**Kick-off: pneumatic two-jaw radial gripper, size 20**

Packing-line builders want a small air gripper for robots that lift filled pouches by the gathered neck. Its jaws must swing right out of the way, so that the robot can come straight down over the next pouch. We expect to make 800 a year, each with one pair of fingers.

**Grip and motion**
- Payload 0.6 kg at 6 bar. The film is slippery: count on a friction of 0.1 and keep a factor of 2. A packed neck is about 2 mm thick.
- Each jaw swings 90° in about 0.1 s. The user can trim the total opening by at least 15° without changing parts.
- Filtered air at 3 to 8 bar from a 5/2 valve, M5 fittings, no electrics.
- If the air fails, the jaws must not let go.
- Static loads on the shut fingers: 150 N along the axis, and 1 N·m on either jaw.

**Room**
- At most 105 mm from base to fingertips at any point of the swing.
- Shut, within 44 × 34 mm in plan, without fittings. Open, within 130 mm across.
- At most 280 g with fingers.
- Dry indoor use, IP20. The host guards the swing.

**Must fit our catalogue accessories** (heights from the base)
- Base: four M5 on 29 × 18 mm, 20 H7 centring recess, one 4 H7 pin hole 14.5 mm off centre.
- Back: the same M5 pattern centred at 14 mm, two 4 H7 pin holes 29 mm apart.
- Each side: two M4 at 18 mm and two 4 H7 pin holes at 10 mm, both 15 mm apart.
- Front: four M3, 33.4 mm apart, at 16.5 and 24.5 mm; two slots for 4 mm round magnetic switches.
- Jaws: 8 H7 finger seat with two M4 threads, 4 and 12 mm below the jaw's end. Switch cams can be added at the pivots.

We have a general machine shop with turning, milling, grinding and sheet-metal work. Regular suppliers cast, forge, mould, sinter, heat-treat and plate.

The designer's answer:

## What a slippery neck asks of the jaws

0.6 kg weighs 5.9 N, or 11.8 N with the factor of 2. Two finger faces at a friction of 0.1 need 59 N each. I put the grip point 38 mm from the jaw's pivot, so each jaw needs 2.25 N·m and the pair 4.5 N·m. That torque is needed only near the end of the swing; the rest of the 90° moves air.

A 20 mm bore with a 6 mm rod suits a body 28 mm deep. At 6 bar it pushes 314 mm² × 0.6 = 188 N to open and pulls 286 mm² × 0.6 = 172 N to close. I allow 10 N for seal drag, which leaves 162 N.

## Turning 162 N into a grip

| Choice | Option | At the brief's limits | Result |
|---|---|---|---|
| Drive | Rack and pinions, 15.2 mm stroke | 162 N × 9.7 mm = 1.6 N·m for both jaws; 4.5 N·m needs a 32 mm bore | 1 mm of wall in 34 mm depth, no room for the switch slots |
| | Rack and pinions, 20 mm bore | 4.5 N·m × 1.57 rad / 162 N = 44 mm stroke | Adds 28 mm; passes 105 mm. A bore between the two might fit, but a rack does not lock without air |
| | Toggle links | Force rises toward shut | **Chosen** |
| Air failure | Closing spring | The factor of 2 needs about 137 N of pull; 3 bar lifts only 94 N | Cannot open at 3 bar |
| | Links past dead centre | No added height | **Chosen**, with a limit given below |
| Frame | One-piece fork | The 22 mm cylinder cover cannot pass the 12.3 mm jaw gap | Rejected |
| | Housing with two separate cheeks | Bore and linkage are open during assembly | **Chosen** |

## The toggle in numbers

The pivots stand at x = ±15, 46.7 mm above the base. Each jaw's heel pin lies 8 mm below its pivot and 1 mm outward. An 8 mm link joins it to a crosshead on the piston rod. A stroke of 15.2 mm gives 90°.

One degree from shut, the links stand 10.7° off level. Each heel gets 81 N / tan 10.7° = 428 N, and × 8 mm that is 3.4 N·m. Taking off a fifth for friction leaves 2.7 N·m, or about 70 N at the grip point. Friction then holds 14 N, 2.4 times the payload. At 3° the factor is only about 1.4, so the fingers must meet the neck about 1° from shut.

At 8 bar the link carries 109.5 N / sin 10.7° = 590 N. Its 3 mm pin sees 42 MPa in double shear.

Fully shut, the crosshead pins lie 0.25 mm past dead centre. A load that tries to open the fingers then presses the piston onto the floor of its bore.

## A cylinder with no height to spare

The piston drops in from above and a brass cover closes the bore. Pockets in the cheeks hold the cover down, so it needs no retaining ring. At 8 bar it pushes up with 229 N on about 55 mm² of pocket roof, 4 MPa. It has 0.2 mm of play under its shoulder, so the dowels alone set the cheeks.

The centring recess leaves 2 mm of floor. As a clamped disc at 8 bar it sees 0.75 × 0.8 × 10² / 2² = 15 MPa. The piston's landing is the harder case, by estimate about 60 MPa; to be tested. Plain 6061-T6 endures about 97 MPa, but less at the floor's sharp corner and under hard anodising. Its fatigue has to be worked out before release; if it falls short, the floor must be thicker.

## Pivots, guide and opening stop

Each jaw is pressed on a 5 mm shaft that turns in two flanged bronze bushes. At 8 bar the pivot carries about 670 N, or 9 MPa in each bush.

The crosshead slides in channels in the cheeks, which keeps side load off the rod and the jaws in step. 1 N·m on one jaw pushes it sideways with 125 N, about 16 MPa on the channel flanks.

An M6 set screw in a steel bridge stops the opening. Run in by 1.5 mm, it trims each jaw to 79°.

## Fingers that gather film

Two hooks on each finger interlace with the other's and draw loose film inward. Beside them an anvil faces the other finger's outer hook, 1 mm away when shut and about 1.9 mm at 1° open. That puts the 2 mm neck where the toggle is strong. The finger sits on the inner side of the jaw, so the grip bears on the jaw's end. The tilt about that end, 94 N × 18 mm at 8 bar, pulls the lower M3 screw with about 130 N.

## What each piece is cut from

At 800 a year, casting or forging tools would save little: bores, seats and patterns need machining anyway. Everything comes from bar or plate.

| Piece | No. | Material | Process | What this asks of the shape |
|---|---|---|---|---|
| Housing | 1 | 6061-T6 | milled, honed, hard anodised | bore open at one end, with a lead-in |
| Cheek | 2 | 6061-T6 | milled, hard anodised | one pattern for front and back |
| Pivot bush | 4 | phosphor bronze | turned | flange as press stop |
| Bridge | 1 | C45 | milled, nickel plated | plain block |
| Jaw | 2 | 16MnCr5 | milled, case-hardened, ground, finger seats finish-milled, nickel plated | R2 channel corners |
| Pivot shaft | 2 | 42CrMo4 | turned, hardened, ground | ground steps |
| Finger | 2 | 42CrMo4 | milled, tips hardened, nickel plated | open slit |
| Link | 2 | O1 | milled, hardened, ground | flat faces, two eyes |
| Crosshead | 1 | 42CrMo4 | milled, hardened, ground | open slots |
| Piston | 1 | 6061-T6 | turned | ring grooves |
| Piston rod | 1 | 303 | turned, flats milled, ground | collar at one end |
| Cylinder cover | 1 | C360 brass | turned | all features round |

Housing, piston, rod and cover are practically non-magnetic, so the ring magnet on the piston can work the switches.

## Bought parts and air

Bought in are three nitrile O-rings, a PTFE guide band, the magnet, pins, dowels, screws, port plugs and the stop screw's nut and washer. Two hoses go to the M5 ports on the right side; a second pair on the front is plugged. Drillings of 0.8 mm lead from the ports to the bore and throttle the stroke. There is no wiring.

## Assembly and service

1. Fit seal, band and magnet to the piston. Screw on the rod, holding it by its flats. Slide the cover down the rod and pin the crosshead on.
2. Press the shafts into the jaws and pin a link to each heel.
3. Press the bushes into the cheeks. Lay the back cheek flat as a nest for jaws, crosshead and cover. Press in the inner link pins.
4. Lower this head into the greased bore, then dowel and screw the back cheek.
5. Add the front cheek, bridge, stop screw, washer and nut, then the fingers and the cam screws.

For service, shut off the air and, once the missing check valve is fitted, open its hand vent first, or trapped air can throw out the cover. The cheeks then pull off their dowels by hand. The pin seats have knock-out holes, and the rod's bond to the crosshead lets go when warmed.

## Check against the brief

Two changes required below are not yet in the model: a check valve and a lighter press for the cheek dowels.

| Target | Verdict |
|---|---|
| 0.6 kg, factor 2 | To be tested on real film. The calculated factor is 2.4 at 1° from shut, but under 2 beyond about 1.4°, on a neck over about 2.3 mm, for which the anvils must be cut back |
| 90° a jaw | Met with 15.2 mm of stroke. The open fingers reach 65.2 mm up, below the stop screw's end at 68.6 mm, so they leave the way down free |
| About 0.1 s | To be tested; it depends on the drillings |
| Trim of 15° | Met: 22° in total |
| 3 to 8 bar | Met for opening and closing: 3 bar pushes 94 N and pulls 86 N against 10 N of drag. The landing at 8 bar is open, see above; the payload is calculated at 6 bar |
| No release on air failure | **Missed in part.** Locked only when fully shut. On a 2 mm neck the links are still short of dead centre and a pouch can drop, so before release the gripper must get a pilot-operated check valve with a hand vent on its closing port. Still to be worked out are a valve whose pilot, branched from the opening hose, lifts at 3 bar, and its place beside the buffer stops, with about 18 mm from the port's axis up to the open jaw. How long the trapped air holds a neck has to be tested |
| 150 N | Met: with the cover's 229 N, about 95 N a dowel, 30 MPa in hardened steel and 11 MPa on the housing, which yields near 276 MPa; each link takes 75 N × 15 mm / 8 mm = 141 N |
| 1 N·m | Met: 16 MPa on the guide, against the same yield; across the pivot, 1 N·m / 20 mm = 50 N a bush, which carries 335 N at 8 bar |
| 105 mm high | Met: 88.9 mm shut, 92.8 mm in mid-swing |
| 44 × 34 mm shut | Met: 39.3 × 30.1 mm over screw heads |
| 130 mm open | Met: 114.4 mm |
| 280 g | To be checked: 250 g without the check valve, which may weigh at most 30 g |
| IP20, dry | Met: the 12.5 mm test ball does not pass the 12.3 mm gap between the cheeks; the 12 mm test finger does, so the host's guard must keep it off the open linkage |
| Accessory patterns | Met in place and size, but some holes cross, which leaves screw lengths open (below). Finger seat: flanks held to 0.015 mm either way could leave the width 0.03 mm off either way, and a catalogue finger might not enter; 8 H7 allows only 0 to +0.015 mm. So the flanks are finish-milled after hardening, as no ordinary grinding wheel reaches the seat's closed end, and measured over the nickel. Each is held to 0.00375 mm either way about a width of 8.0075 mm, which gives 8.000 to 8.015 mm; this costs a set-up for each side of the jaw |

These trade-offs and open points remain:
- Where the patterns cross, threads are interrupted. Base or back is bolted, never both, and buffers call for shorter screws: 7.5 mm deep in the base, 4 mm in the lower clamp threads. The buyer must be asked whether the accessories allow that.
- The cheek dowels have only 0.9 mm of wall beside them. Their main load runs along the gripper's axis, not toward that wall, but their 0.02 mm press strains it by nearly 1%, past yield. A lighter press has to be worked out and tried.
- Joint play lets an empty, shut fingertip rock by an estimated 0.3 mm either way; to be tested.
- The 0.8 mm drillings need the filtered air that the brief promises.

design.py (build123d, millimetres) builds the pieces and their assembly, and ends with product, the parts list, where each made piece names the folder of its shop programs. Its other words: bodies: what moves as one, the first standing still; joins: how the copies of a body hold; joints: a tree, each at 0 in the pose drawn; after: joints that move first; holds_by: the pair that keeps a setting, or hand, or load; flexible: thin and springy; stops: copies that meet at the end of a range; loops: pins that close a linkage; order: each copy with the way it comes from, and how far; show: about six seconds of the product at work; stands: false if it is held, hung or bolted down; mounted: what a wall, door or bench holds; comes_out: pulls right out; part_of: the larger machine; carries: the load of its use; yearly: how many are made in a year; spec: the ratings, loads, sizes and flows of such a product; drives: what moves each axis; tools: tool points with their payload; tolerances: datums, sizes and fits that matter, by piece.

FILE: design.py
"""Pneumatic two-jaw radial gripper, size 20: one piston swings both jaws through 90 degrees by a toggle linkage."""
from math import asin, degrees, hypot, radians, sqrt, tan

from build123d import *


EDGE = 0.3  # broken edges and lead-ins
MOUTH, THREAD_MOUTH = 0.2, 0.1  # chamfers of reamed and tapped holes
DRILL_POINT = 140
PITCH = {2: 0.4, 3: 0.5, 4: 0.7, 5: 0.8, 6: 1.0}  # ISO metric coarse
RUN_OUT = 2  # pitches of core hole under a blind thread
REAM_STOCK, REAM_RUN_OUT = 0.2, 0.5  # pilot hole under a blind reamed hole
RUNNING = 0.03  # play, taken off the shaft
PIVOT_PLAY = 0.02  # H7/f7, in the ground and greased joints of the toggle
KNOCK_OUT = 1.5  # hole for a drift in the floor of a pin's seat
PRESS = 0.01  # interference of the link pins
SHAFT_PRESS = 0.02  # 5 H6/p6: the shaft turns with its jaw and carries the switch cam
BUSH_PRESS, BUSH_BAND = 0.025, 0.006  # 6 H7/s7: interference of the turned bushes, and its band either way

# Housing
BODY_W, BODY_D, BODY_H = 39, 28, 28
TONGUE_W, TONGUE_TOP = 12.3, 35.4
BORE, BORE_FLOOR = 20, 3  # H8 cylinder, honed, hard anodised and polished to Ra 0.3
BORE_LEAD, BORE_LEAD_ANGLE = 1.1, 20  # eases the seals in
BORE_MOUTH = BORE + 2 * BORE_LEAD * tan(radians(BORE_LEAD_ANGLE))
COVER_ROOM = 22.2  # between the lugs and in the cheeks
CENTRING_D, CENTRING_DEPTH = 20, 1  # H7 seat of the centring disc
# In this short body they cross: base threads with lower back threads and buffer dowel holes, lower clamp threads with
# buffer threads. Base or back is bolted, never both; a crossed M5 bears 10 kN, and the rated loads ask 0.2 kN of it.
# With buffers fitted, the base screws go in 7.5 and the lower clamp screws 4.
MOUNT_X, MOUNT_Y, MOUNT_M, MOUNT_DEPTH = 29, 18, 5, 8  # catalogue M5 pattern of base and back
BACK_Z = 14  # catalogue middle of the back pattern
LOCATOR_D, LOCATOR_DEPTH = 4, 6  # H7, for ISO 8734 dowels
BACK_LOCATOR_DEPTH = 5  # 6 would leave a foil against the buffer holes
BUFFER_Y, BUFFER_SCREW_Z, BUFFER_PIN_Z, BUFFER_M, BUFFER_DEPTH = 15, 18, 10, 4, 6
CLAMP_X, CLAMP_Z, CLAMP_M, CLAMP_DEPTH = 33.4, (16.5, 24.5), 3, 5
GROOVE_D, GROOVE_X, GROOVE_Y = 4.2, 5, -12.8  # C-slots for 4 mm round magnetic switches
PORT_M, PORT_X, PORT_Z = 5, 8.5, (5, 24)  # M5 air ports: the lower opens, the upper closes
SIDE_PORT_DEPTH, FRONT_PORT_DEPTH = 6, 4.3  # the front ports stop short of the bore
PORT_RUN_OUT, PLUG_L = 1.25, 3
DUCT_D, DUCT_Z = 0.8, (3.6, 24.4)  # throttles from the ports into the bore: 0.22 m/s at most, 0.1 s a stroke
DUCT_DEPTH = 9.8

# Cheeks
CHEEK_T = (BODY_D - TONGUE_W) / 2
CHEEK_Z = BODY_H + 0.1  # the seam stays open, so that the dowels alone set the cheek
CHEEK_H, CHEEK_BEVEL, PAD_H = 28.4, 1.5, 1
PIVOT_X, PIVOT_Z = 15, 46.7
SUNK_M, SUNK_HOLE, SUNK_HEAD = 3, 3.4, 6.72  # ISO 10642, in cheeks and rod
CHEEK_SCREW_X, CHEEK_SCREW_Z, CHEEK_SCREW_SUNK = 13.5, 33, 0.1
DOWEL_D, DOWEL_X, DOWEL_Z = 2, 17.6, 30.2
CHEEK_SCREW_L, DOWEL_L = 12, 12
DOWEL_PIN = DOWEL_D + 0.02  # tight in the housing
DOWEL_SLIP = DOWEL_PIN + 0.02  # the cheek pulls off its bought dowels by hand
LABEL_W, LABEL_H, LABEL_R, LABEL_DEPTH = 10.6, 8.2, 2, 0.3
GUIDE_W, GUIDE_DEPTH = 21.4, 1.3  # channel for the crosshead
RIDGE_W, RIDGE_H = 6, 0.7  # along its middle, as a wall for the bridge thread
POCKET_DEPTH, POCKET_R = (COVER_ROOM - TONGUE_W) / 2, 2  # for the cylinder cover
POCKET_W = 2 * (CHEEK_SCREW_X - 1.5 * SUNK_M)  # its flanks keep 1.5 d from the cheek screws
BUSH_D = 6
FLANGE_D, FLANGE_T = 7.2, 0.8  # stops the bush and takes the jaw's thrust
FLANGE_SEAT_D, FLANGE_SEAT_DEPTH = FLANGE_D + 0.1, FLANGE_T - 0.1
BUSH_L = CHEEK_T - FLANGE_SEAT_DEPTH - 0.1  # from the flange to just under the cheek's face
BRIDGE_THREAD = 7.5

# Bridge and opening stop
BRIDGE_W, BRIDGE_H, BRIDGE_SCREW_Y, BRIDGE_SINK = 10, 7, 10, 3.2
BRIDGE_Z = CHEEK_Z + CHEEK_H + PAD_H
SCREW_M, SCREW_L, SCREW_HEAD_D, SCREW_HEAD_H = 4, 10, 7, 2.8  # DIN 6912
SCREW_HOLE, SCREW_SINK_D = 4.5, 7.2
STOP_M, STOP_L = 6, 12  # flush with its nut it allows the full opening and leaves the grip free
STOP_TRAVEL = 1.5  # run in, it trims each jaw to 79 degrees; lengths 16, 20 and 25 set the narrower openings
NUT_AF, NUT_H, NUT_TURN = 10, 3, 8
LOCK_WASHER_D, LOCK_WASHER_BORE, LOCK_WASHER_T = 10, 6.4, 0.7

# Jaws, about their pivots, +x outward
JAW_W, JAW_OUT, JAW_IN, JAW_TOP = 12, 4.5, -5.2, 20.2
WEB_OUT, WEB_IN = 1.65, -2.35
CHANNEL_W, CHANNEL_L, CHANNEL_R = 8.0075, 16, 2  # 8 H7 finger seat, drawn at the middle of its limits
CHANNEL_BAND = 0.00375  # either way, on each flank over the nickel; finish-milled after hardening
SEAT_M, SEAT_HOLES = 4, (4, 12)  # below the jaw's top
HEEL_X, HEEL_Z = 1, -8  # link pin
HEEL_END, HEEL_BEVEL = -10.8, 1.9
WAIST_X, WAIST_Z, WAIST_TOP = -2.5, -3.7, 2.3  # clears the crosshead
WAIST_R, HEEL_R = 3.5, 2
FORK_W, FORK_TOP = 6, -5.7
FORK_SLOPE = 22  # the fork's roof rises inward over the link
SHAFT_D = 5
SHAFT_FRONT = BODY_D / 2 + 0.1  # the cam screws bear on the shaft, clear of the bushes
SHAFT_BACK = BODY_D / 2 - 0.3  # under the back fixing face
JOURNAL_D = SHAFT_D - PIVOT_PLAY  # the bushes are sized to 5 H7 with a mandrel once they are pressed in
SHOULDER_D, SHOULDER_T = 6, 1  # the shaft is pressed home against it
SHOULDER_SEAT_D, SHOULDER_SEAT_DEPTH = SHOULDER_D + 0.2, SHOULDER_T + 0.1  # in both flanks, so that the jaws are alike
SHAFT_SEAT_L = JAW_W - 2 * SHOULDER_SEAT_DEPTH
CAM_M, CAM_SCREW_L, CAM_THREAD = 2, 4, 5  # for the optional switch cams

# Toggle linkage
PIN_SEAT, PIN_L = 3, 10  # pressed home, a pin lies 1 under each flank of the jaw
PIN_D = PIN_SEAT + PRESS
LINK_EYE = PIN_D + PIVOT_PLAY  # ground to run on the bought pins
LINK_R, LINK_W = 2.8, 5.8
LINK_L, LINK_WAIST_R = 8, 6.5  # the waist clears the roof of the jaw's fork
CROSS_PIN_X = PIVOT_X + HEEL_X - LINK_L
GUIDE_PLAY, GUIDE_FLOAT = 0.06, 0.1  # across the jaws and along the pivots: both less than the rod has in the cover
CROSS_W, CROSS_D = GUIDE_W - GUIDE_PLAY, TONGUE_W + 2 * GUIDE_DEPTH - GUIDE_FLOAT
CROSS_H, CROSS_R = 6, 2.6
CROSS_FORK_X = 5
RELIEF_W, RELIEF_DEPTH = RIDGE_W + 2, RIDGE_H + 0.2  # passes the ridges of the cheeks
CROSS_WAIST = CROSS_D - 2 * RELIEF_DEPTH
CROSS_PILOT = 4.5  # blind: the rod bottoms in it, under the solid top that meets the stop screw
ROD_PIN_D, ROD_PIN_L, ROD_PIN_END = 2, 10, 2.3  # cross pin, and how far it lies from the rod's end
ROD_PIN_Z = CROSS_PILOT - CROSS_H / 2 - ROD_PIN_END
OPENING = 90
PAST_CENTRE = 0.25  # shut, a load on the fingers presses the piston onto the bore's floor
CROSS_Z = PIVOT_Z + HEEL_Z - PAST_CENTRE
STROKE = PIVOT_Z - HEEL_X + sqrt(LINK_L**2 - (PIVOT_X + HEEL_Z - CROSS_PIN_X) ** 2) - CROSS_Z
LINK_TILT = degrees(asin(PAST_CENTRE / LINK_L))
LINK_SWING = LINK_TILT + 90 + degrees(asin((CROSS_PIN_X - PIVOT_X - HEEL_Z) / LINK_L))
OVERTRAVEL = 0.03  # degrees that the jaws close further as the links pass dead centre

# Piston, rod and cover
PISTON_D, PISTON_RIM = BORE - 0.4, 6.4  # only the guide band and the seal touch the bore
FOOT_D, FOOT_H = 12, 0.4  # lands on the bore's floor and lets the air under the piston
SEAL_CORD, SEAL_GROOVE_W, SEAL_GROOVE_DEPTH = 1.5, 2, 1.3  # sliding seals of piston and rod, squeezed 13 %
PISTON_GROOVE_Z, BAND_GROOVE_Z = 1.2, 4
BAND_W, BAND_T, BAND_GAP = 1.5, 1, 1
BAND_SEAT, BAND_GROOVE_W = BORE - 2 * BAND_T - 0.05, BAND_W + 0.1
MAGNET_D, MAGNET_BORE, MAGNET_T = 15, 10, 2
MAGNET_SEAT, MAGNET_ROOM = MAGNET_BORE - 0.1, MAGNET_T + 0.1  # the rod's collar bears on the piston, clear of the brittle magnet
PISTON_H = PISTON_RIM + MAGNET_ROOM
ROD_D, SPIGOT_D, SPIGOT_L, PISTON_PILOT = 6, 5, 4.7, 5
COLLAR_D, COLLAR_H, COLLAR_AF = 12, 2.5, 10  # seats on 43 mm2 of the piston; its flats take a spanner
ROD_LEAD = 0.8  # taper that passes the rod seal
ROD_THREAD, ROD_SCREW_L, PISTON_SCREW_SUNK = 7.5, 10, 0.2
ROD_Z = BORE_FLOOR + PISTON_H
ROD_L = CROSS_Z - CROSS_H / 2 + CROSS_PILOT - ROD_Z
COVER_D, COVER_H, COVER_SPIGOT = 22, 6.3, 3.3
COVER_BEVEL = 1  # clears the round corners of the cheeks' pockets
COVER_PLAY = 0.2  # under its shoulder: the air holds the cover against the roofs of the cheeks' pockets
COVER_Z = BODY_H + COVER_PLAY
POCKET_H = COVER_Z + COVER_H - CHEEK_Z
COVER_BORE = ROD_D + 0.2  # only the seal touches the rod
RECESS_D, RECESS_DEPTH = 16, 4.9  # takes magnet and collar at the end of the stroke
COVER_CORD, COVER_GROOVE_W, COVER_GROOVE_DEPTH, COVER_GROOVE_Z = 1, 1.3, 0.8, -2.5
ROD_GROOVE_Z = 2.9

# Fingers, from the gripper's axis and the jaws' tops
FINGER_OUT, FINGER_IN = PIVOT_X + WEB_IN, 7.3
FINGER_SHOULDER = PIVOT_X + JAW_IN - 0.2
FINGER_H, FINGER_KNEE = 22, 11.7  # the back slopes at 45 degrees from the knee
FINGER_FOOT = -15.5
FINGER_CROWN = FINGER_OUT - (FINGER_H - FINGER_KNEE)
FLANK_BAND = 0.015  # either way, on each flank of the tang; one finish pass cuts both flanks
TANG_W = CHANNEL_W - 0.08  # room for the bands of tang and channel and for the nickel
TANG_ROOT_R = 0.5
HOOK_TIP, HOOK_LAND, HOOK_ROOT, HOOK_R = -3.5, 0.5, 8, 35
HOOK_PITCH, HOOK_PLAY, SLIT_FLOOR = 2.3, 0.2, 4.1
ANVIL_NOSE, ANVIL_Z, ANVIL_R, ANVIL_GAP = -2.8, 10, 3, 1
HOOK_Y = HOOK_PITCH - HOOK_PLAY
TIP_Y, RIB_Y = 2 * HOOK_PITCH, 5.8  # half width of the tip; face of the rib on the anvil's side
RIB_CENTRE, RIB_R, RIB_BEVEL = (16, -30.4), 45, 30
FINGER_M, FINGER_SCREW_L = 3, 8  # they pass through the jaw's M4 threads into the finger

SIDES = (1, -1)


def on_face(normal, points):
    """Places of holes that enter a face with this outward normal."""
    return [Location(Plane(point, z_dir=normal)) for point in points]


BASE_THREADS = [(i * MOUNT_X / 2, j * MOUNT_Y / 2, 0) for i in SIDES for j in (i, -i)]
BASE_LOCATORS = [(-MOUNT_X / 2, 0, 0)]
BACK_THREADS = [(i * MOUNT_X / 2, BODY_D / 2, BACK_Z + j * MOUNT_Y / 2) for i in SIDES for j in (i, -i)]
BACK_LOCATORS = [(i * MOUNT_X / 2, BODY_D / 2, BACK_Z) for i in SIDES]
BUFFER_THREADS = {i: [(i * BODY_W / 2, j * BUFFER_Y / 2, BUFFER_SCREW_Z) for j in SIDES] for i in SIDES}
BUFFER_LOCATORS = {i: [(i * BODY_W / 2, j * BUFFER_Y / 2, BUFFER_PIN_Z) for j in SIDES] for i in SIDES}
CLAMP_THREADS = [(i * CLAMP_X / 2, -BODY_D / 2, z) for i in SIDES for z in CLAMP_Z]
GROOVES = [(i * GROOVE_X / 2, GROOVE_Y, 0) for i in SIDES]
FRONT_PORTS, FRONT_DUCTS = ([(PORT_X, -BODY_D / 2, z) for z in levels] for levels in (PORT_Z, DUCT_Z))
SIDE_PORTS, SIDE_DUCTS = ([(BODY_W / 2, 0, z) for z in levels] for levels in (PORT_Z, DUCT_Z))
TONGUE_THREADS = {j: [(i * CHEEK_SCREW_X, j * TONGUE_W / 2, CHEEK_SCREW_Z) for i in SIDES] for j in SIDES}
TONGUE_DOWELS = {j: [(i * DOWEL_X, j * TONGUE_W / 2, DOWEL_Z) for i in SIDES] for j in SIDES}

UP = (Align.CENTER, Align.CENTER, Align.MIN)
DOWN = (Align.CENTER, Align.CENTER, Align.MAX)


def point_length(d):
    return d / 2 / tan(radians(DRILL_POINT / 2))


def drilled(d, depth):
    """A blind hole with the drill's point, at the current locations."""
    Cylinder(d / 2, depth, align=DOWN, mode=Mode.SUBTRACT)
    with Locations((0, 0, -depth)):
        Cone(0, d / 2, point_length(d), align=DOWN, mode=Mode.SUBTRACT)


def lead_in(d, lead):
    Cone(d / 2 - lead, d / 2 + lead, 2 * lead, align=DOWN, mode=Mode.SUBTRACT)


def chamfered(d, depth, lead=MOUTH):
    """A flat-bottomed or through hole with a lead-in at its mouth."""
    Cylinder(d / 2, depth, align=DOWN, mode=Mode.SUBTRACT)
    lead_in(d, lead)


def tapped(m, depth):
    """A blind thread, full over this depth under its mouth."""
    drilled(m - PITCH[m], THREAD_MOUTH + depth + RUN_OUT * PITCH[m])
    chamfered(m, THREAD_MOUTH + depth, THREAD_MOUTH)


def locator(depth=LOCATOR_DEPTH):
    drilled(LOCATOR_D - REAM_STOCK, depth + REAM_RUN_OUT)
    chamfered(LOCATOR_D, depth)


def pin_seat(d, pin_length, width):
    """A seat across a piece of this width, whose floor stops the pin in the middle."""
    chamfered(d, (width + pin_length) / 2, EDGE)
    Cylinder(KNOCK_OUT / 2, width, align=DOWN, mode=Mode.SUBTRACT)


def make_housing():
    with BuildPart() as housing:
        with BuildSketch() as plan:
            Rectangle(BODY_W, BODY_D)
            chamfer(plan.vertices(), EDGE)
        extrude(amount=BODY_H)
        Box(BODY_W, TONGUE_W, TONGUE_TOP, align=UP)
        # The room for the cover parts the tongue into two lugs
        with Locations((0, 0, BODY_H)):
            Box(COVER_ROOM, BODY_D, TONGUE_TOP - BODY_H, align=UP, mode=Mode.SUBTRACT)
            Cylinder(BORE / 2, BODY_H - BORE_FLOOR, align=DOWN, mode=Mode.SUBTRACT)
            Cone(BORE / 2, BORE_MOUTH / 2, BORE_LEAD, align=DOWN, mode=Mode.SUBTRACT)
        with Locations(GROOVES):
            Cylinder(GROOVE_D / 2, BODY_H, align=UP, mode=Mode.SUBTRACT)
        # Fixing faces: base and back
        with Locations(on_face((0, 0, -1), [(0, 0, 0)])):
            chamfered(CENTRING_D, CENTRING_DEPTH)
        with Locations(on_face((0, 0, -1), BASE_THREADS) + on_face((0, 1, 0), BACK_THREADS)):
            tapped(MOUNT_M, MOUNT_DEPTH)
        with Locations(on_face((0, 0, -1), BASE_LOCATORS)):
            locator()
        with Locations(on_face((0, 1, 0), BACK_LOCATORS)):
            locator(BACK_LOCATOR_DEPTH)
        # Seats of the buffer stops and sensor clamps
        for side in SIDES:
            with Locations(on_face((side, 0, 0), BUFFER_THREADS[side])):
                tapped(BUFFER_M, BUFFER_DEPTH)
            with Locations(on_face((side, 0, 0), BUFFER_LOCATORS[side])):
                locator()
        with Locations(on_face((0, -1, 0), CLAMP_THREADS)):
            tapped(CLAMP_M, CLAMP_DEPTH)
        # Air ports and their ducts
        for mouths, depth in ((on_face((0, -1, 0), FRONT_PORTS), FRONT_PORT_DEPTH), (on_face((1, 0, 0), SIDE_PORTS), SIDE_PORT_DEPTH)):
            with Locations(mouths):
                Cylinder((PORT_M - PITCH[PORT_M]) / 2, depth + PORT_RUN_OUT, align=DOWN, mode=Mode.SUBTRACT)
                chamfered(PORT_M, depth, THREAD_MOUTH)
        with Locations(on_face((0, -1, 0), FRONT_DUCTS) + on_face((1, 0, 0), SIDE_DUCTS)):
            drilled(DUCT_D, DUCT_DEPTH)
        # Screws and dowels of the cheeks
        with Locations(on_face((0, -1, 0), TONGUE_THREADS[-1])):
            chamfered(SUNK_M, TONGUE_W, THREAD_MOUTH)
        with Locations(on_face((0, 1, 0), TONGUE_THREADS[1])):
            lead_in(SUNK_M, THREAD_MOUTH)
        with Locations(on_face((0, -1, 0), TONGUE_DOWELS[-1])):
            chamfered(DOWEL_D, TONGUE_W, EDGE)
        with Locations(on_face((0, 1, 0), TONGUE_DOWELS[1])):
            lead_in(DOWEL_D, EDGE)
    return housing.part


def make_cheek():
    """Origin: middle of the lower edge of the inner face; the outer face looks to -y."""
    # The back cheek is the same piece, with its screws, dowels and label recess
    inner, outer = Plane.XZ, Plane.XZ.offset(CHEEK_T)
    with BuildPart() as cheek:
        with BuildSketch(inner) as outline:
            Rectangle(BODY_W, CHEEK_H, align=(Align.CENTER, Align.MIN))
            chamfer(outline.vertices().group_by(Axis.Y)[-1], CHEEK_BEVEL)
            Rectangle(BRIDGE_W, CHEEK_H + PAD_H, align=(Align.CENTER, Align.MIN))
        extrude(amount=CHEEK_T)
        chamfer(cheek.faces().sort_by(Axis.Y)[0].edges().filter_by(Axis.Z).group_by(SortBy.LENGTH)[-1], EDGE)
        with BuildSketch(inner):
            Rectangle(GUIDE_W, CHEEK_H + PAD_H, align=(Align.CENTER, Align.MIN))
        extrude(amount=GUIDE_DEPTH, mode=Mode.SUBTRACT)
        with Locations((0, RIDGE_H / 2 - GUIDE_DEPTH, 0)):
            Box(RIDGE_W, RIDGE_H, CHEEK_H + PAD_H, align=UP)
        # The roof of this pocket holds the cylinder cover in
        with BuildSketch(inner):
            RectangleRounded(POCKET_W, 2 * POCKET_H, POCKET_R)
        extrude(amount=POCKET_DEPTH, mode=Mode.SUBTRACT)
        with Locations(on_face((0, 1, 0), [(i * PIVOT_X, -FLANGE_SEAT_DEPTH, PIVOT_Z - CHEEK_Z) for i in SIDES])):
            Cylinder(FLANGE_SEAT_D / 2, FLANGE_SEAT_DEPTH, align=UP, mode=Mode.SUBTRACT)
            chamfered(BUSH_D, CHEEK_T, EDGE)
        for j, y in ((1, 0), (-1, -CHEEK_T)):
            with Locations(on_face((0, j, 0), [(i * DOWEL_X, y, DOWEL_Z - CHEEK_Z) for i in SIDES])):
                chamfered(DOWEL_SLIP, CHEEK_T, EDGE)
        with Locations(outer), Locations([(i * CHEEK_SCREW_X, CHEEK_SCREW_Z - CHEEK_Z) for i in SIDES]):
            CounterSinkHole(SUNK_HOLE / 2, SUNK_HEAD / 2 + CHEEK_SCREW_SUNK, CHEEK_T, 90)
        # Recess for the type label
        with BuildSketch(outer):
            with Locations((0, PIVOT_Z - CHEEK_Z)):
                RectangleRounded(LABEL_W, LABEL_H, LABEL_R)
        extrude(amount=-LABEL_DEPTH, mode=Mode.SUBTRACT)
        with Locations((0, TONGUE_W / 2 - BRIDGE_SCREW_Y, CHEEK_H + PAD_H)):
            tapped(SCREW_M, BRIDGE_THREAD)
    return cheek.part


def make_pivot_bush():
    """Origin: the face of the flange that seats in the cheek."""
    with BuildPart() as bush:
        Cylinder((BUSH_D + BUSH_PRESS) / 2, BUSH_L, align=UP)
        chamfer(bush.edges().sort_by(Axis.Z)[-1], MOUTH)
        Cylinder(FLANGE_D / 2, FLANGE_T, align=DOWN)
        with Locations(on_face((0, 0, -1), [(0, 0, -FLANGE_T)])):
            chamfered(SHAFT_D, FLANGE_T + BUSH_L, EDGE)
    return bush.part


def make_bridge():
    with BuildPart() as bridge:
        with BuildSketch() as plan:
            Rectangle(BRIDGE_W, BODY_D)
            chamfer(plan.vertices(), MOUTH)
        extrude(amount=BRIDGE_H)
        chamfer(bridge.edges().group_by(Axis.Z)[-1], MOUTH)
        with Locations((0, 0, BRIDGE_H)):
            chamfered(STOP_M, BRIDGE_H, THREAD_MOUTH)
            with GridLocations(0, 2 * BRIDGE_SCREW_Y, 1, 2):
                CounterBoreHole(SCREW_HOLE / 2, SCREW_SINK_D / 2, BRIDGE_SINK)
    return bridge.part


def corners(sketch, *points):
    return [v for v in sketch.vertices() if any(hypot(v.X - x, v.Y - y) < 1e-3 for x, y in points)]


def jaw_outline():
    toes = (WAIST_X + HEEL_BEVEL, HEEL_END), (JAW_OUT - HEEL_BEVEL, HEEL_END)
    with BuildSketch(Plane.XZ) as outline:
        Polygon((JAW_OUT, JAW_TOP), (JAW_IN, JAW_TOP), (JAW_IN, WAIST_TOP), (WAIST_X, WAIST_Z),
                (WAIST_X, HEEL_END + HEEL_BEVEL), *toes, (JAW_OUT, HEEL_END + HEEL_BEVEL), align=None)
        fillet(corners(outline, (WAIST_X, WAIST_Z)), WAIST_R)
        fillet(corners(outline, *toes), HEEL_R)
        chamfer(corners(outline, (JAW_OUT, JAW_TOP), (JAW_IN, JAW_TOP)), EDGE)
    return outline.sketch


def fork_roof(x):
    return FORK_TOP + (JAW_OUT - x) * tan(radians(FORK_SLOPE))


def make_jaw():
    """Origin: middle of the pivot."""
    with BuildPart() as jaw:
        extrude(jaw_outline(), JAW_W / 2, both=True)
        chamfer(jaw.faces().filter_by(Axis.Y).edges(), EDGE)
        # A finger channel on each side of the web
        for web, face in ((WEB_OUT, JAW_OUT), (WEB_IN, JAW_IN)):
            with BuildSketch(Plane.YZ.offset(web)):
                with Locations((0, JAW_TOP)):
                    RectangleRounded(CHANNEL_W, 2 * CHANNEL_L, CHANNEL_R)
            extrude(amount=face - web, mode=Mode.SUBTRACT)
            with BuildSketch(Plane((face, 0, JAW_TOP), x_dir=(0, 1, 0), z_dir=(web - face, 0, 0))):
                RectangleRounded(CHANNEL_W + 2 * MOUTH, 2 * (CHANNEL_L + MOUTH), CHANNEL_R + MOUTH)
            extrude(amount=2 * MOUTH, taper=45, mode=Mode.SUBTRACT)
        # Fork for the link
        with BuildSketch(Plane.XZ):
            Polygon((JAW_OUT, FORK_TOP), (JAW_IN, fork_roof(JAW_IN)), (JAW_IN, HEEL_END), (JAW_OUT, HEEL_END), align=None)
        extrude(amount=FORK_W / 2, both=True, mode=Mode.SUBTRACT)
        with Locations(on_face((1, 0, 0), [(WEB_OUT, 0, JAW_TOP - below) for below in SEAT_HOLES])):
            Hole(SEAT_M / 2)
        for j in SIDES:
            with Locations(on_face((0, j, 0), [(0, j * SHAFT_SEAT_L / 2, 0)])):
                Cylinder(SHOULDER_SEAT_D / 2, SHOULDER_SEAT_DEPTH, align=UP, mode=Mode.SUBTRACT)
                chamfered(SHAFT_D, SHAFT_SEAT_L, EDGE)
        with Locations(on_face((0, -1, 0), [(HEEL_X, -JAW_W / 2, HEEL_Z)])):
            pin_seat(PIN_SEAT, PIN_L, JAW_W)
    return jaw.part


def make_pivot_shaft():
    """Origin: middle of the jaw; +z looks to the front."""
    with BuildPart() as shaft:
        with Locations((0, 0, SHAFT_FRONT)):
            Cylinder(JOURNAL_D / 2, SHAFT_FRONT + SHAFT_BACK, align=DOWN)
        chamfer(shaft.edges().filter_by(GeomType.CIRCLE), EDGE)
        Cylinder((SHAFT_D + SHAFT_PRESS) / 2, SHAFT_SEAT_L)  # press seat of the jaw
        with Locations((0, 0, SHAFT_SEAT_L / 2)):
            Cylinder(SHOULDER_D / 2, SHOULDER_T, align=UP)
        # Switch cams fit either end
        with Locations(on_face((0, 0, 1), [(0, 0, SHAFT_FRONT)]) + on_face((0, 0, -1), [(0, 0, -SHAFT_BACK)])):
            tapped(CAM_M, CAM_THREAD)
    return shaft.part


def hook_outline():
    with BuildSketch(Plane.XZ) as outline:
        with BuildLine():
            back = Polyline((FINGER_IN, HOOK_ROOT), (FINGER_IN, FINGER_FOOT), (FINGER_OUT, FINGER_FOOT), (FINGER_OUT, FINGER_KNEE),
                            (FINGER_CROWN, FINGER_H), (HOOK_TIP, FINGER_H), (HOOK_TIP, FINGER_H - HOOK_LAND))
            RadiusArc(back @ 1, back @ 0, HOOK_R)
        make_face()
    return outline.sketch


def anvil_outline():
    """Its crest follows the other finger's hook at an even gap."""
    centre = hook_outline().edges().filter_by(GeomType.CIRCLE)[0].arc_center
    with BuildSketch(Plane.XZ) as outline:
        Polygon((FINGER_IN, FINGER_FOOT), (FINGER_OUT, FINGER_FOOT), (FINGER_OUT, FINGER_KNEE), (FINGER_CROWN, FINGER_H),
                (ANVIL_NOSE, FINGER_H), (ANVIL_NOSE, ANVIL_Z), (FINGER_IN, ANVIL_Z), align=None)
        fillet(corners(outline, (FINGER_IN, ANVIL_Z)), ANVIL_R)
        with Locations((-centre.X, centre.Z)):
            Circle(HOOK_R - ANVIL_GAP, mode=Mode.INTERSECT)
    return outline.sketch


def make_finger():
    """Origin: on the gripper's axis, level with the jaw's top. Two alike interlace."""
    with BuildPart() as finger:
        extrude(Pos(Y=HOOK_Y) * hook_outline(), HOOK_Y + TIP_Y, dir=(0, -1, 0))
        extrude(Pos(Y=HOOK_Y) * anvil_outline(), RIB_Y - HOOK_Y, dir=(0, 1, 0))
        # The slit takes the other finger's middle hook
        with Locations((SLIT_FLOOR, -HOOK_PITCH / 2, 0)):
            Box(SLIT_FLOOR - HOOK_TIP, HOOK_PITCH + 2 * HOOK_PLAY, FINGER_H, align=(Align.MAX, Align.CENTER, Align.MIN), mode=Mode.SUBTRACT)
        # The rib runs out toward the tip in a curved bevel
        hub = Vector(RIB_CENTRE[0], 0, RIB_CENTRE[1])
        with BuildSketch(Plane(hub)):
            Polygon((RIB_R, RIB_Y), (RIB_R + (RIB_Y - TIP_Y) / tan(radians(RIB_BEVEL)), TIP_Y), (2 * RIB_R, TIP_Y), (2 * RIB_R, RIB_Y), align=None)
        revolve(axis=Axis(hub, (0, 1, 0)), mode=Mode.SUBTRACT)
        # Tang for the jaw's 8 H7 channel
        with BuildPart(mode=Mode.SUBTRACT) as rebate:
            with BuildSketch(Plane.YZ.offset(FINGER_SHOULDER)):
                Rectangle(2 * JAW_W, 2 * FINGER_H)
                with Locations((0, FINGER_FOOT)):
                    RectangleRounded(TANG_W, 2 * FINGER_H, CHANNEL_R, align=(Align.CENTER, Align.MIN), mode=Mode.SUBTRACT)
            extrude(amount=FINGER_OUT - FINGER_SHOULDER)
            fillet(rebate.edges().group_by(Axis.X)[0], TANG_ROOT_R)
        with Locations(on_face((1, 0, 0), [(FINGER_OUT, 0, -below) for below in SEAT_HOLES])):
            chamfered(FINGER_M, FINGER_OUT - FINGER_IN, THREAD_MOUTH)
    return finger.part


def link_outline():
    inset = LINK_L / 2 * LINK_R / (LINK_R + LINK_WAIST_R)
    x, y = LINK_L / 2 - inset, sqrt(LINK_R**2 - inset**2)  # the waist runs into the eye here
    with BuildSketch() as outline:
        with BuildLine():
            for i in SIDES:
                ThreePointArc((i * x, -i * y), (i * (LINK_L / 2 + LINK_R), 0), (i * x, i * y))
                RadiusArc((i * x, i * y), (-i * x, i * y), LINK_WAIST_R)
        make_face()
    return outline.sketch


def make_link():
    with BuildPart() as link:
        extrude(link_outline(), LINK_W / 2, both=True)
        chamfer(link.edges().filter_by(GeomType.CIRCLE), EDGE)
        for k in SIDES:
            with Locations(on_face((0, 0, k), [(i * LINK_L / 2, 0, k * LINK_W / 2) for i in SIDES])):
                chamfered(LINK_EYE, LINK_W, EDGE)
    return link.part


def crosshead_outline(width=CROSS_W):
    with BuildSketch(Plane.XZ) as outline:
        Rectangle(width, CROSS_H)
        fillet(outline.vertices().group_by(Axis.Y)[0], CROSS_R)
        chamfer(outline.vertices().group_by(Axis.Y)[-1], EDGE)
    return outline.sketch


def make_crosshead():
    with BuildPart() as crosshead:
        extrude(crosshead_outline(), CROSS_D / 2, both=True)
        with GridLocations(CROSS_W, 0, 2, 1):
            Box(CROSS_W - 2 * CROSS_FORK_X, FORK_W, CROSS_H, mode=Mode.SUBTRACT)
        with GridLocations(0, CROSS_D, 1, 2):
            Box(RELIEF_W, 2 * RELIEF_DEPTH, CROSS_H, mode=Mode.SUBTRACT)
        with Locations(Plane.XZ.offset(CROSS_D / 2)), GridLocations(2 * CROSS_PIN_X, 0, 2, 1):
            pin_seat(PIN_SEAT, PIN_L, CROSS_D)
        with Locations(on_face((0, -1, 0), [(0, -CROSS_WAIST / 2, ROD_PIN_Z)])):
            pin_seat(ROD_PIN_D, ROD_PIN_L, CROSS_WAIST)
        with Locations(on_face((0, 0, -1), [(0, 0, -CROSS_H / 2)])):
            chamfered(ROD_D, CROSS_PILOT, EDGE)
    return crosshead.part


def ring_groove(inner_d, outer_d, z, width):
    with BuildSketch(Plane.XZ) as section:
        with Locations((inner_d / 2, z)):
            Rectangle((outer_d - inner_d) / 2, width, align=Align.MIN)
    revolve(section.sketch, Axis.Z, mode=Mode.SUBTRACT)


def make_piston():
    with BuildPart() as piston:
        with Locations((0, 0, FOOT_H)):
            Cylinder(PISTON_D / 2, PISTON_RIM - FOOT_H, align=UP)
        chamfer(piston.edges().filter_by(GeomType.CIRCLE), EDGE)
        Cylinder(FOOT_D / 2, FOOT_H, align=UP)
        with Locations((0, 0, PISTON_H)):
            Cylinder(MAGNET_SEAT / 2, MAGNET_ROOM, align=DOWN)
            chamfer(piston.edges().sort_by(Axis.Z)[-1], EDGE)
            chamfered(SPIGOT_D, PISTON_PILOT, EDGE)
        ring_groove(BORE - 2 * SEAL_GROOVE_DEPTH, BORE, PISTON_GROOVE_Z, SEAL_GROOVE_W)
        ring_groove(BAND_SEAT, BORE, BAND_GROOVE_Z, BAND_GROOVE_W)
        with Locations(on_face((0, 0, -1), [(0, 0, 0)])):
            CounterSinkHole(SUNK_HOLE / 2, SUNK_HEAD / 2 + PISTON_SCREW_SUNK, PISTON_H, 90)
    return piston.part


def make_piston_rod():
    """Origin: the face of the collar that seats on the piston."""
    with BuildPart() as rod:
        with BuildSketch():
            Circle(COLLAR_D / 2)
            Rectangle(COLLAR_D, COLLAR_AF, mode=Mode.INTERSECT)
        extrude(amount=COLLAR_H)
        r, spigot = (ROD_D - RUNNING) / 2, (SPIGOT_D - RUNNING) / 2
        with BuildSketch(Plane.XZ):
            Polygon((0, -SPIGOT_L), (spigot - EDGE, -SPIGOT_L), (spigot, EDGE - SPIGOT_L), (spigot, 0), (r, 0),
                    (r, ROD_L - ROD_LEAD), (r - EDGE, ROD_L), (0, ROD_L), align=None)
        revolve(axis=Axis.Z)
        with Locations(on_face((0, 0, -1), [(0, 0, -SPIGOT_L)])):
            tapped(SUNK_M, ROD_THREAD)
        # Both mouths of the cross hole are chamfered, so that the rod seal passes them unhurt
        for j in SIDES:
            with Locations(on_face((0, j, 0), [(0, j * r, ROD_L - ROD_PIN_END)])):
                chamfered(ROD_PIN_D, ROD_D, EDGE)
    return rod.part


def make_cylinder_cover():
    """Origin: the shoulder that faces the housing."""
    with BuildPart() as cover:
        Cylinder(COVER_D / 2, COVER_H, align=UP)
        chamfer(cover.edges().sort_by(Axis.Z)[-1], COVER_BEVEL)
        Cylinder((BORE - RUNNING) / 2, COVER_SPIGOT, align=DOWN)
        with Locations((0, 0, COVER_H)):
            chamfered(COVER_BORE, COVER_H + COVER_SPIGOT, EDGE)
        chamfer(cover.edges().group_by(Axis.Z)[0], EDGE)
        with Locations(on_face((0, 0, -1), [(0, 0, RECESS_DEPTH - COVER_SPIGOT)])):
            Cylinder(RECESS_D / 2, RECESS_DEPTH, align=UP, mode=Mode.SUBTRACT)
            lead_in(COVER_BORE, EDGE)
        ring_groove(BORE - 2 * COVER_GROOVE_DEPTH, BORE, COVER_GROOVE_Z, COVER_GROOVE_W)
        ring_groove(ROD_D, ROD_D + 2 * SEAL_GROOVE_DEPTH, ROD_GROOVE_Z, SEAL_GROOVE_W)
    return cover.part


# Standard parts

def flat_ring(outer_d, bore, thickness):
    with BuildPart() as ring:
        Cylinder(outer_d / 2, thickness, align=UP)
        Hole(bore / 2)
    return ring.part


def make_guide_band():
    with BuildPart() as band:
        Cylinder(BAND_SEAT / 2 + BAND_T, BAND_W)
        Hole(BAND_SEAT / 2)
        with Locations((0, BORE / 2, 0)):
            Box(BAND_GAP, 4 * BAND_T, 4 * BAND_W, rotation=(0, 45, 0), mode=Mode.SUBTRACT)
    return band.part


def make_ring_magnet():
    with BuildPart() as magnet:
        Cylinder(MAGNET_D / 2, MAGNET_T, align=UP)
        Hole(MAGNET_BORE / 2)
        chamfer(magnet.edges().filter_by(GeomType.CIRCLE), MOUTH)
    return magnet.part


def hex_socket(top, across_flats, depth):
    with BuildSketch(Plane.XY.offset(top)) as socket:
        RegularPolygon(across_flats / 2, 6, major_radius=False)
    extrude(socket.sketch, -depth, mode=Mode.SUBTRACT)
    with Locations((0, 0, top)):
        lead_in(across_flats, across_flats / 8)


def make_cap_screw(m, length, head_d, head_h, key):
    with BuildPart() as screw:
        Cylinder(head_d / 2, head_h, align=UP)
        fillet(screw.edges().sort_by(Axis.Z)[-1], m / 10)
        Cylinder(m / 2, length, align=DOWN)
        chamfer(screw.edges().sort_by(Axis.Z)[0], m / 10)
        hex_socket(head_h, key, 0.6 * head_h)
    return screw.part


def make_countersunk_screw(length, key):
    with BuildPart() as screw:
        Cone(SUNK_M / 2, SUNK_HEAD / 2, (SUNK_HEAD - SUNK_M) / 2, align=DOWN)
        Cylinder(SUNK_M / 2, length, align=DOWN)
        chamfer(screw.edges().sort_by(Axis.Z)[0], EDGE)
        hex_socket(0, key, 1.3)
    return screw.part


def make_set_screw(m, length):
    with BuildPart() as screw:
        Cylinder(m / 2, length, align=DOWN)
        chamfer(screw.edges().sort_by(Axis.Z)[0], m / 10)
        chamfer(screw.edges().sort_by(Axis.Z)[-1], EDGE)
        hex_socket(0, m / 2, 0.4 * length)
    return screw.part


def make_lock_nut():
    with BuildPart() as nut:
        Cylinder(0.6 * NUT_AF, NUT_H, align=UP)
        chamfer(nut.edges().filter_by(GeomType.CIRCLE), 0.09 * NUT_AF)
        with BuildSketch():
            RegularPolygon(NUT_AF / 2, 6, major_radius=False)
        extrude(amount=NUT_H, mode=Mode.INTERSECT)
        Hole(STOP_M / 2)
    return nut.part


def make_pin(d, length):
    with BuildPart() as pin:
        Cylinder(d / 2, length, align=UP)
        chamfer(pin.edges().filter_by(GeomType.CIRCLE), d / 10)
    return pin.part


def make_spring_pin(d, length):
    with BuildPart() as pin:
        add(make_pin(d, length))
        Hole(d / 4)
    return pin.part


def make_o_ring(bore, cord):
    with BuildPart() as ring:
        Torus((bore + cord) / 2, cord / 2)
    return ring.part

if __name__ == "__main__":
    cheek, bush, jaw, shaft, finger, link = make_cheek(), make_pivot_bush(), make_jaw(), make_pivot_shaft(), make_finger(), make_link()
    bridge_screw = make_cap_screw(SCREW_M, SCREW_L, SCREW_HEAD_D, SCREW_HEAD_H, 3)
    finger_screw = make_cap_screw(FINGER_M, FINGER_SCREW_L, 5.5, 3, 2.5)
    cam_screw = make_cap_screw(CAM_M, CAM_SCREW_L, 3.8, 2, 1.5)
    cheek_screw = make_countersunk_screw(CHEEK_SCREW_L, 2.5)
    plug, link_pin, dowel = make_set_screw(PORT_M, PLUG_L), make_pin(PIN_D, PIN_L), make_pin(DOWEL_PIN, DOWEL_L)
    halves = Rot(Z=0), Rot(Z=180)  # right and left, or front and back
    to_front, to_back, to_right = Rot(X=90), Rot(X=-90), Rot(Y=90)
    jaw_top, bridge_top = PIVOT_Z + JAW_TOP, BRIDGE_Z + BRIDGE_H
    assembly = Compound(children=[
        Location((0, 0, 0)) * make_housing(),  # Housing-1
        *[Pos(at) * to_front * plug for at in FRONT_PORTS],  # Port plug
        Location((0, 0, BORE_FLOOR)) * make_piston(),  # Piston-1
        Location((0, 0, BORE_FLOOR + PISTON_GROOVE_Z + SEAL_GROOVE_W / 2)) * make_o_ring(17, SEAL_CORD),  # Piston seal-1
        Location((0, 0, BORE_FLOOR + BAND_GROOVE_Z + BAND_GROOVE_W / 2)) * make_guide_band(),  # Guide band-1
        Location((0, 0, BORE_FLOOR + PISTON_RIM)) * make_ring_magnet(),  # Ring magnet-1
        Location((0, 0, ROD_Z)) * make_piston_rod(),  # Piston rod-1
        Location((0, 0, BORE_FLOOR + PISTON_SCREW_SUNK), (180, 0, 0)) * make_countersunk_screw(ROD_SCREW_L, 2),  # Rod screw-1
        Location((0, ROD_PIN_L / 2, CROSS_Z + ROD_PIN_Z)) * to_front * make_spring_pin(ROD_PIN_D, ROD_PIN_L),  # Rod pin-1
        Location((0, 0, COVER_Z)) * make_cylinder_cover(),  # Cylinder cover-1
        Location((0, 0, COVER_Z + COVER_GROOVE_Z + COVER_GROOVE_W / 2)) * make_o_ring(18, COVER_CORD),  # Cover seal-1
        Location((0, 0, COVER_Z + ROD_GROOVE_Z + SEAL_GROOVE_W / 2)) * make_o_ring(ROD_D, SEAL_CORD),  # Rod seal-1
        Location((0, 0, CROSS_Z)) * make_crosshead(),  # Crosshead-1
        *[half * Pos(CROSS_PIN_X + LINK_L / 2, 0, CROSS_Z + PAST_CENTRE / 2) * Rot(Y=-LINK_TILT) * to_front * link for half in halves],  # Link
        *[Pos(i * CROSS_PIN_X, PIN_L / 2, CROSS_Z) * to_front * link_pin for i in SIDES],  # Link pin
        *[half * Pos(PIVOT_X, 0, PIVOT_Z) * jaw for half in halves],  # Jaw
        *[Pos(i * (PIVOT_X + HEEL_X), PIN_L / 2, PIVOT_Z + HEEL_Z) * to_front * link_pin for i in SIDES],  # Link pin
        *[Pos(i * PIVOT_X, 0, PIVOT_Z) * to_front * shaft for i in SIDES],  # Pivot shaft
        *[Pos(i * PIVOT_X, -SHAFT_FRONT, PIVOT_Z) * to_front * cam_screw for i in SIDES],  # Cam screw
        *[half * Pos(0, -TONGUE_W / 2, CHEEK_Z) * cheek for half in halves],  # Cheek
        *[half * Pos(i * PIVOT_X, -TONGUE_W / 2 - FLANGE_SEAT_DEPTH, PIVOT_Z) * to_front * bush for half in halves for i in SIDES],  # Pivot bush
        *[half * Pos(i * DOWEL_X, -BODY_D / 2, DOWEL_Z) * to_back * dowel for half in halves for i in SIDES],  # Dowel
        *[half * Pos(i * CHEEK_SCREW_X, CHEEK_SCREW_SUNK - BODY_D / 2, CHEEK_SCREW_Z) * to_front * cheek_screw for half in halves for i in SIDES],  # Cheek screw
        Location((0, 0, BRIDGE_Z)) * make_bridge(),  # Bridge-1
        *[Pos(0, j * BRIDGE_SCREW_Y, bridge_top - BRIDGE_SINK) * bridge_screw for j in SIDES],  # Bridge screw
        Location((0, 0, CROSS_Z + CROSS_H / 2 + STROKE + STOP_L)) * make_set_screw(STOP_M, STOP_L),  # Stop screw-1
        Location((0, 0, bridge_top)) * flat_ring(LOCK_WASHER_D, LOCK_WASHER_BORE, LOCK_WASHER_T),  # Lock washer-1
        Location((0, 0, bridge_top + LOCK_WASHER_T), (0, 0, NUT_TURN)) * make_lock_nut(),  # Lock nut-1
        *[half * Pos(0, 0, jaw_top) * finger for half in halves],  # Finger
        *[half * Pos(PIVOT_X + WEB_OUT, 0, jaw_top - below) * to_right * finger_screw for half in halves for below in SEAT_HOLES],  # Finger screw
    ])


def copies(piece, *numbers):
    return [f"{piece}-{n}" for n in numbers]


def jaw_body(n):
    return [f"{piece}-{n}" for piece in ("Jaw", "Pivot shaft", "Cam screw", "Finger")] + copies("Link pin", n + 2) + copies("Finger screw", 2 * n - 1, 2 * n)


def flanks(width, z, band, *places):
    return {"features": [{"at": [x, j * width / 2, z], "place": band} for x in places for j in SIDES]}


def put(names, way, travel):
    return {"put": names, "from": way, "travel": travel}


ABOVE, BELOW, FRONT, BACK, RIGHT, LEFT = [0, 0, 1], [0, 0, -1], [0, -1, 0], [0, 1, 0], [1, 0, 0], [-1, 0, 0]
BLACK, NICKEL = "black anodised", "#a39b87 nickel"
STOP_TURN = 360 * STOP_TRAVEL / PITCH[STOP_M]

product = {
    "name": "Pneumatic two-jaw radial gripper, size 20",
    "yearly": 800,
    "pieces": {
        "Housing": {"folder": "housing", "material": "aluminium 6061-T6", "finish": BLACK},
        "Cheek": {"folder": "cheek", "material": "aluminium 6061-T6", "finish": BLACK},
        "Pivot bush": {"folder": "pivot_bush", "material": "phosphor bronze", "finish": "#b39b52 bronze"},
        "Bridge": {"folder": "bridge", "material": "steel C45", "finish": NICKEL,
                   "threads": [{"male": False, "d": STOP_M, "pitch": PITCH[STOP_M], "from": [0, 0, BRIDGE_H], "to": [0, 0, 0]}]},
        "Jaw": {"folder": "jaw", "material": "case-hardening steel 16MnCr5", "finish": NICKEL},
        "Pivot shaft": {"folder": "pivot_shaft", "material": "alloy steel 42CrMo4", "finish": "steel"},
        "Finger": {"folder": "finger", "material": "alloy steel 42CrMo4", "finish": NICKEL},
        "Link": {"folder": "link", "material": "tool steel O1", "finish": "steel"},
        "Crosshead": {"folder": "crosshead", "material": "alloy steel 42CrMo4", "finish": "steel"},
        "Piston": {"folder": "piston", "material": "aluminium 6061-T6", "finish": "aluminium"},
        "Piston rod": {"folder": "piston_rod", "material": "stainless steel 303", "finish": "stainless steel"},
        "Cylinder cover": {"folder": "cylinder_cover", "material": "brass C360", "finish": "brass"},
        "Ring magnet": {"bought": "NdFeB ring magnet 15 x 10 x 2, axially magnetised", "finish": "nickel", "grams": 1.5},
        "Guide band": {"bought": "carbon-filled PTFE piston guide band 1.5 x 1, scarf-cut for a bore of 20", "material": "PTFE", "finish": "dark grey plastic", "flexible": True},
        "Piston seal": {"bought": "ORING 17x1.5", "material": "rubber NBR", "finish": "black rubber"},
        "Cover seal": {"bought": "ORING 18x1", "material": "rubber NBR", "finish": "black rubber"},
        "Rod seal": {"bought": "ORING 6x1.5", "material": "rubber NBR", "finish": "black rubber"},
        "Link pin": {"bought": "hardened dowel pin, oversize 3.01 x 10", "material": "bearing steel 100Cr6", "finish": "steel"},
        "Dowel": {"bought": "hardened dowel pin, oversize 2.02 x 12", "material": "bearing steel 100Cr6", "finish": "steel"},
        "Rod pin": {"bought": "heavy-duty coiled spring pin 2 x 10, ISO 8748, 2.15 before fitting", "material": "spring steel", "finish": "steel"},
        # Rod, cheek, bridge, finger and cam screws are set with medium threadlocker.
        "Rod screw": {"bought": "ISO10642 M3x10"},
        "Cheek screw": {"bought": "countersunk screw M3x12, ISO 10642 head, T10 drive", "material": "bolt steel 23MnB4", "finish": "zinc steel",
                        "threads": [{"male": True, "d": SUNK_M, "pitch": PITCH[SUNK_M], "from": [0, 0, (SUNK_M - SUNK_HEAD) / 2], "to": [0, 0, -CHEEK_SCREW_L]}]},
        "Bridge screw": {"bought": "DIN 6912 low-head socket screw M4x10", "material": "bolt steel 23MnB4", "finish": "zinc steel",
                         "threads": [{"male": True, "d": SCREW_M, "pitch": PITCH[SCREW_M], "from": [0, 0, 0], "to": [0, 0, -SCREW_L]}]},
        "Finger screw": {"bought": "ISO4762 M3x8", "finish": "blackened steel"},
        "Cam screw": {"bought": "ISO4762 M2x4", "finish": "stainless steel"},
        "Stop screw": {"bought": "ISO4026 M6x12", "finish": "zinc steel"},
        "Lock washer": {"bought": "ribbed safety washer S6, 6.4 x 10 x 0.7", "material": "spring steel", "finish": "zinc steel"},
        "Lock nut": {"bought": "ISO4035 M6", "finish": "zinc steel"},
        "Port plug": {"bought": "ISO4026 M5x3", "finish": "zinc steel"},  # this short length is sold as DIN 913
    },
    "bodies": {
        "frame": ["Housing-1"],
        "piston": ["Piston-1", "Piston seal-1", "Guide band-1", "Ring magnet-1", "Piston rod-1", "Rod screw-1", "Crosshead-1", "Rod pin-1",
                   *copies("Link pin", 1, 2)],
        "right link": ["Link-1"],
        "left link": ["Link-2"],
        "right jaw": jaw_body(1),
        "left jaw": jaw_body(2),
        "stop screw": ["Stop screw-1"],
        "lock nut": ["Lock nut-1"],
    },
    "joins": [
        *[[f"Pivot bush-{n}", f"Cheek-{(n + 1) // 2}", "press"] for n in (1, 2, 3, 4)],
        *[[f"Dowel-{n}", "Housing-1", "press"] for n in (1, 2, 3, 4)],
        *[[f"Pivot shaft-{n}", f"Jaw-{n}", "press"] for n in (1, 2)],
        *[[f"Link pin-{n}", "Crosshead-1", "press"] for n in (1, 2)],
        *[[f"Link pin-{n + 2}", f"Jaw-{n}", "press"] for n in (1, 2)],
        ["Piston rod-1", "Piston-1", "glue"],  # retaining compound round the spigot shuts the screw hole between the chambers
        ["Piston rod-1", "Crosshead-1", "glue"],  # the same compound fills the pilot's play; it lets go when warmed
        ["Ring magnet-1", "Piston-1", "glue"],
        ["Rod pin-1", "Crosshead-1", "press"],
        ["Rod pin-1", "Piston rod-1", "press"],
        *[[f"Port plug-{n}", "Housing-1", "glue"] for n in (1, 2)],  # thread sealant
    ],
    "tolerances": {
        "Jaw": flanks(CHANNEL_W, JAW_TOP - CHANNEL_L / 2, CHANNEL_BAND, (JAW_IN + WEB_IN) / 2, (JAW_OUT + WEB_OUT) / 2),
        "Finger": flanks(TANG_W, FINGER_FOOT / 2, FLANK_BAND, (FINGER_SHOULDER + FINGER_OUT) / 2),
        "Pivot bush": {"features": [{"at": [(BUSH_D + BUSH_PRESS) / 2, 0, BUSH_L / 2], "size": [-BUSH_BAND, BUSH_BAND]}]},
    },
    "joints": [
        {"name": "piston", "type": "slide", "on": "frame", "moves": "piston", "at": [0, 0, BODY_H], "axis": ABOVE, "range": [0, STROKE]},
        {"name": "right jaw", "type": "hinge", "on": "frame", "moves": "right jaw", "at": [PIVOT_X, 0, PIVOT_Z], "axis": BACK, "range": [-OVERTRAVEL, OPENING]},
        {"name": "left jaw", "type": "hinge", "on": "frame", "moves": "left jaw", "at": [-PIVOT_X, 0, PIVOT_Z], "axis": FRONT, "range": [-OVERTRAVEL, OPENING]},
        {"name": "right link", "type": "hinge", "on": "piston", "moves": "right link", "at": [CROSS_PIN_X, 0, CROSS_Z], "axis": BACK, "range": [0, LINK_SWING]},
        {"name": "left link", "type": "hinge", "on": "piston", "moves": "left link", "at": [-CROSS_PIN_X, 0, CROSS_Z], "axis": FRONT, "range": [0, LINK_SWING]},
        # Key and socket spanner come from above, between the open jaws; the nut is backed off first.
        {"name": "stop screw", "type": "screw", "on": "frame", "moves": "stop screw", "at": [0, 0, BRIDGE_Z], "axis": ABOVE, "pitch": PITCH[STOP_M],
         "range": [-STOP_TURN, 0], "after": {"lock nut": STOP_TURN}, "holds_by": ["Lock nut-1", "Stop screw-1"]},
        {"name": "lock nut", "type": "screw", "on": "stop screw", "moves": "lock nut", "at": [0, 0, BRIDGE_Z + BRIDGE_H], "axis": ABOVE, "pitch": PITCH[STOP_M],
         "range": [0, 360 * (NUT_H + 1) / PITCH[STOP_M]], "comes_out": True, "holds_by": ["Lock washer-1", "Lock nut-1"]},
    ],
    "loops": [
        {"between": ["right link", "right jaw"], "at": [PIVOT_X + HEEL_X, 0, PIVOT_Z + HEEL_Z], "axis": BACK},
        {"between": ["left link", "left jaw"], "at": [-PIVOT_X - HEEL_X, 0, PIVOT_Z + HEEL_Z], "axis": BACK},
    ],
    "stops": [
        {"joint": "piston", "at": 0, "between": ["Piston-1", "Housing-1"]},
        {"joint": "piston", "at": STROKE, "between": ["Crosshead-1", "Stop screw-1"]},
    ],
    # Supply: air at 3 to 8 bar from the host's 5/2 valve, through the two open M5 ports; there are no electrics.
    # The cylinder takes 9 cm3 a cycle. Its air pulls 172 N at 6 bar and 229 N at 8, and the seals take 10 N of that.
    # At 6 bar the toggle gives both jaws together 3.2 N m at 3 degrees from shut and 5.3 N m at 1 degree, after friction.
    "drives": [{"joint": "piston", "by": ["Housing-1", "Piston-1"], "rated": 162, "peak": 219, "speed": 150}],
    # Fingers are fitted to meet their part 1 degree from shut: 139 N at the tool point, whose friction (0.1) is 2.4 times the weight.
    "tools": [{"on": "Finger-1", "at": [0, 0, PIVOT_Z + JAW_TOP + 18], "payload_kg": 0.6}],
    # Bore, seals, guide band, rod, guide channels, link eyes and bushes are greased for life as they go together,
    # with an NLGI 2 lithium grease for pneumatic cylinders that suits NBR.
    "order": [
        {"put": ["Housing-1"]},
        put(copies("Port plug", 1, 2), FRONT, 10),
        {"group": "cover", "steps": [
            {"put": ["Cylinder cover-1"]},
            put(["Rod seal-1"], ABOVE, 10),
            put(["Cover seal-1"], BELOW, 10)]},
        # The rod is held by its flats while its screw is tightened to 1.3 N m and the crosshead is pinned on.
        {"group": "drive", "steps": [
            {"put": ["Piston-1"]},
            put(["Piston seal-1"], BELOW, 10),
            put(["Guide band-1"], ABOVE, 10),
            put(["Ring magnet-1"], ABOVE, 10),
            put(["Piston rod-1"], ABOVE, 10),
            put(["Rod screw-1"], BELOW, 15),
            put(["@cover"], ABOVE, 20),
            put(["Crosshead-1"], ABOVE, 10),
            put(["Rod pin-1"], FRONT, 20)]},
        {"group": "right jaw", "steps": [{"put": ["Jaw-1"]}, put(["Pivot shaft-1"], FRONT, 25), put(["Link-1"], BELOW, 10), put(["Link pin-3"], FRONT, 25)]},
        {"group": "left jaw", "steps": [{"put": ["Jaw-2"]}, put(["Pivot shaft-2"], FRONT, 25), put(["Link-2"], BELOW, 10), put(["Link pin-4"], BACK, 25)]},
        # The back cheek lies flat as a nest: its bushes take the jaws one by one, its channel the crosshead, its pocket the cover.
        {"group": "head", "steps": [
            {"put": ["Cheek-2"]},
            put(copies("Pivot bush", 3, 4), FRONT, 12),
            put(["@right jaw"], FRONT, 15),
            put(["@left jaw"], FRONT, 15),
            put(["@drive"], BELOW, 20),
            put(copies("Link pin", 1, 2), FRONT, 25)]},
        put(["@head"], ABOVE, 40),
        # The dowels go in through the cheeks; the flat punch stops on the cheek's face.
        put(copies("Dowel", 3, 4), BACK, 15),
        put(copies("Cheek screw", 3, 4), BACK, 15),
        {"group": "front cheek", "steps": [{"put": ["Cheek-1"]}, put(copies("Pivot bush", 1, 2), BACK, 12)]},
        put(["@front cheek"], FRONT, 15),
        put(copies("Dowel", 1, 2), FRONT, 15),
        put(copies("Cheek screw", 1, 2), FRONT, 15),
        put(["Bridge-1"], ABOVE, 15),
        put(copies("Bridge screw", 1, 2), ABOVE, 20),
        put(["Stop screw-1"], ABOVE, 15),
        put(["Lock washer-1"], ABOVE, 10),
        put(["Lock nut-1"], ABOVE, 10),
        {"group": "fingers", "steps": [{"put": ["Finger-1"]}, put(["Finger-2"], LEFT, 15)]},
        put(["@fingers"], ABOVE, 25),
        put(copies("Finger screw", 1, 2), RIGHT, 15),
        put(copies("Finger screw", 3, 4), LEFT, 15),
        put(copies("Cam screw", 1, 2), FRONT, 10),
    ],
    "show": [
        {"move": {"piston": STROKE}, "seconds": 1.5},
        {"move": {"piston": 0}, "seconds": 1.5},
        {"move": {"piston": STROKE}, "seconds": 1.5},
        {"move": {"piston": 0}, "seconds": 1.5},
    ],
    "carries": [{"on": copies("Finger", 1, 2), "newtons": 150}],
    "stands": False,  # bolted to its host, which also guards the sweep of the jaws
    "mounted": ["Housing-1"],
    "part_of": "handling robot",
    "spec": {
        "size": [2 * (PIVOT_X + WEB_OUT + FINGER_M), None, PIVOT_Z + JAW_TOP + FINGER_H],
        "grams": 250,  # with fingers
        "ip": 20,
        "mates": [["Housing-1", "M5"], ["Housing-1", "M4"], ["Housing-1", "M3"]],
        "work": [{"drive": "piston", "by": "fluid", "out": "right jaw", "travel": OPENING, "rated": 162}],
        "loads": [{"in": "Housing-1", "bar": 8}, {"joint": "right jaw", "newton_metres": 2.5}, {"joint": "left jaw", "newton_metres": 2.5}],
        "flows": [
            {"of": "air", "bar": 6, "in": [BODY_W / 2 - 1, 0, PORT_Z[0]], "out": [-8, 0, BORE_FLOOR + FOOT_H / 2]},
            {"of": "air", "bar": 6, "in": [BODY_W / 2 - 1, 0, PORT_Z[1]], "out": [-8, 0, PORT_Z[1]]},
        ],
    },
}
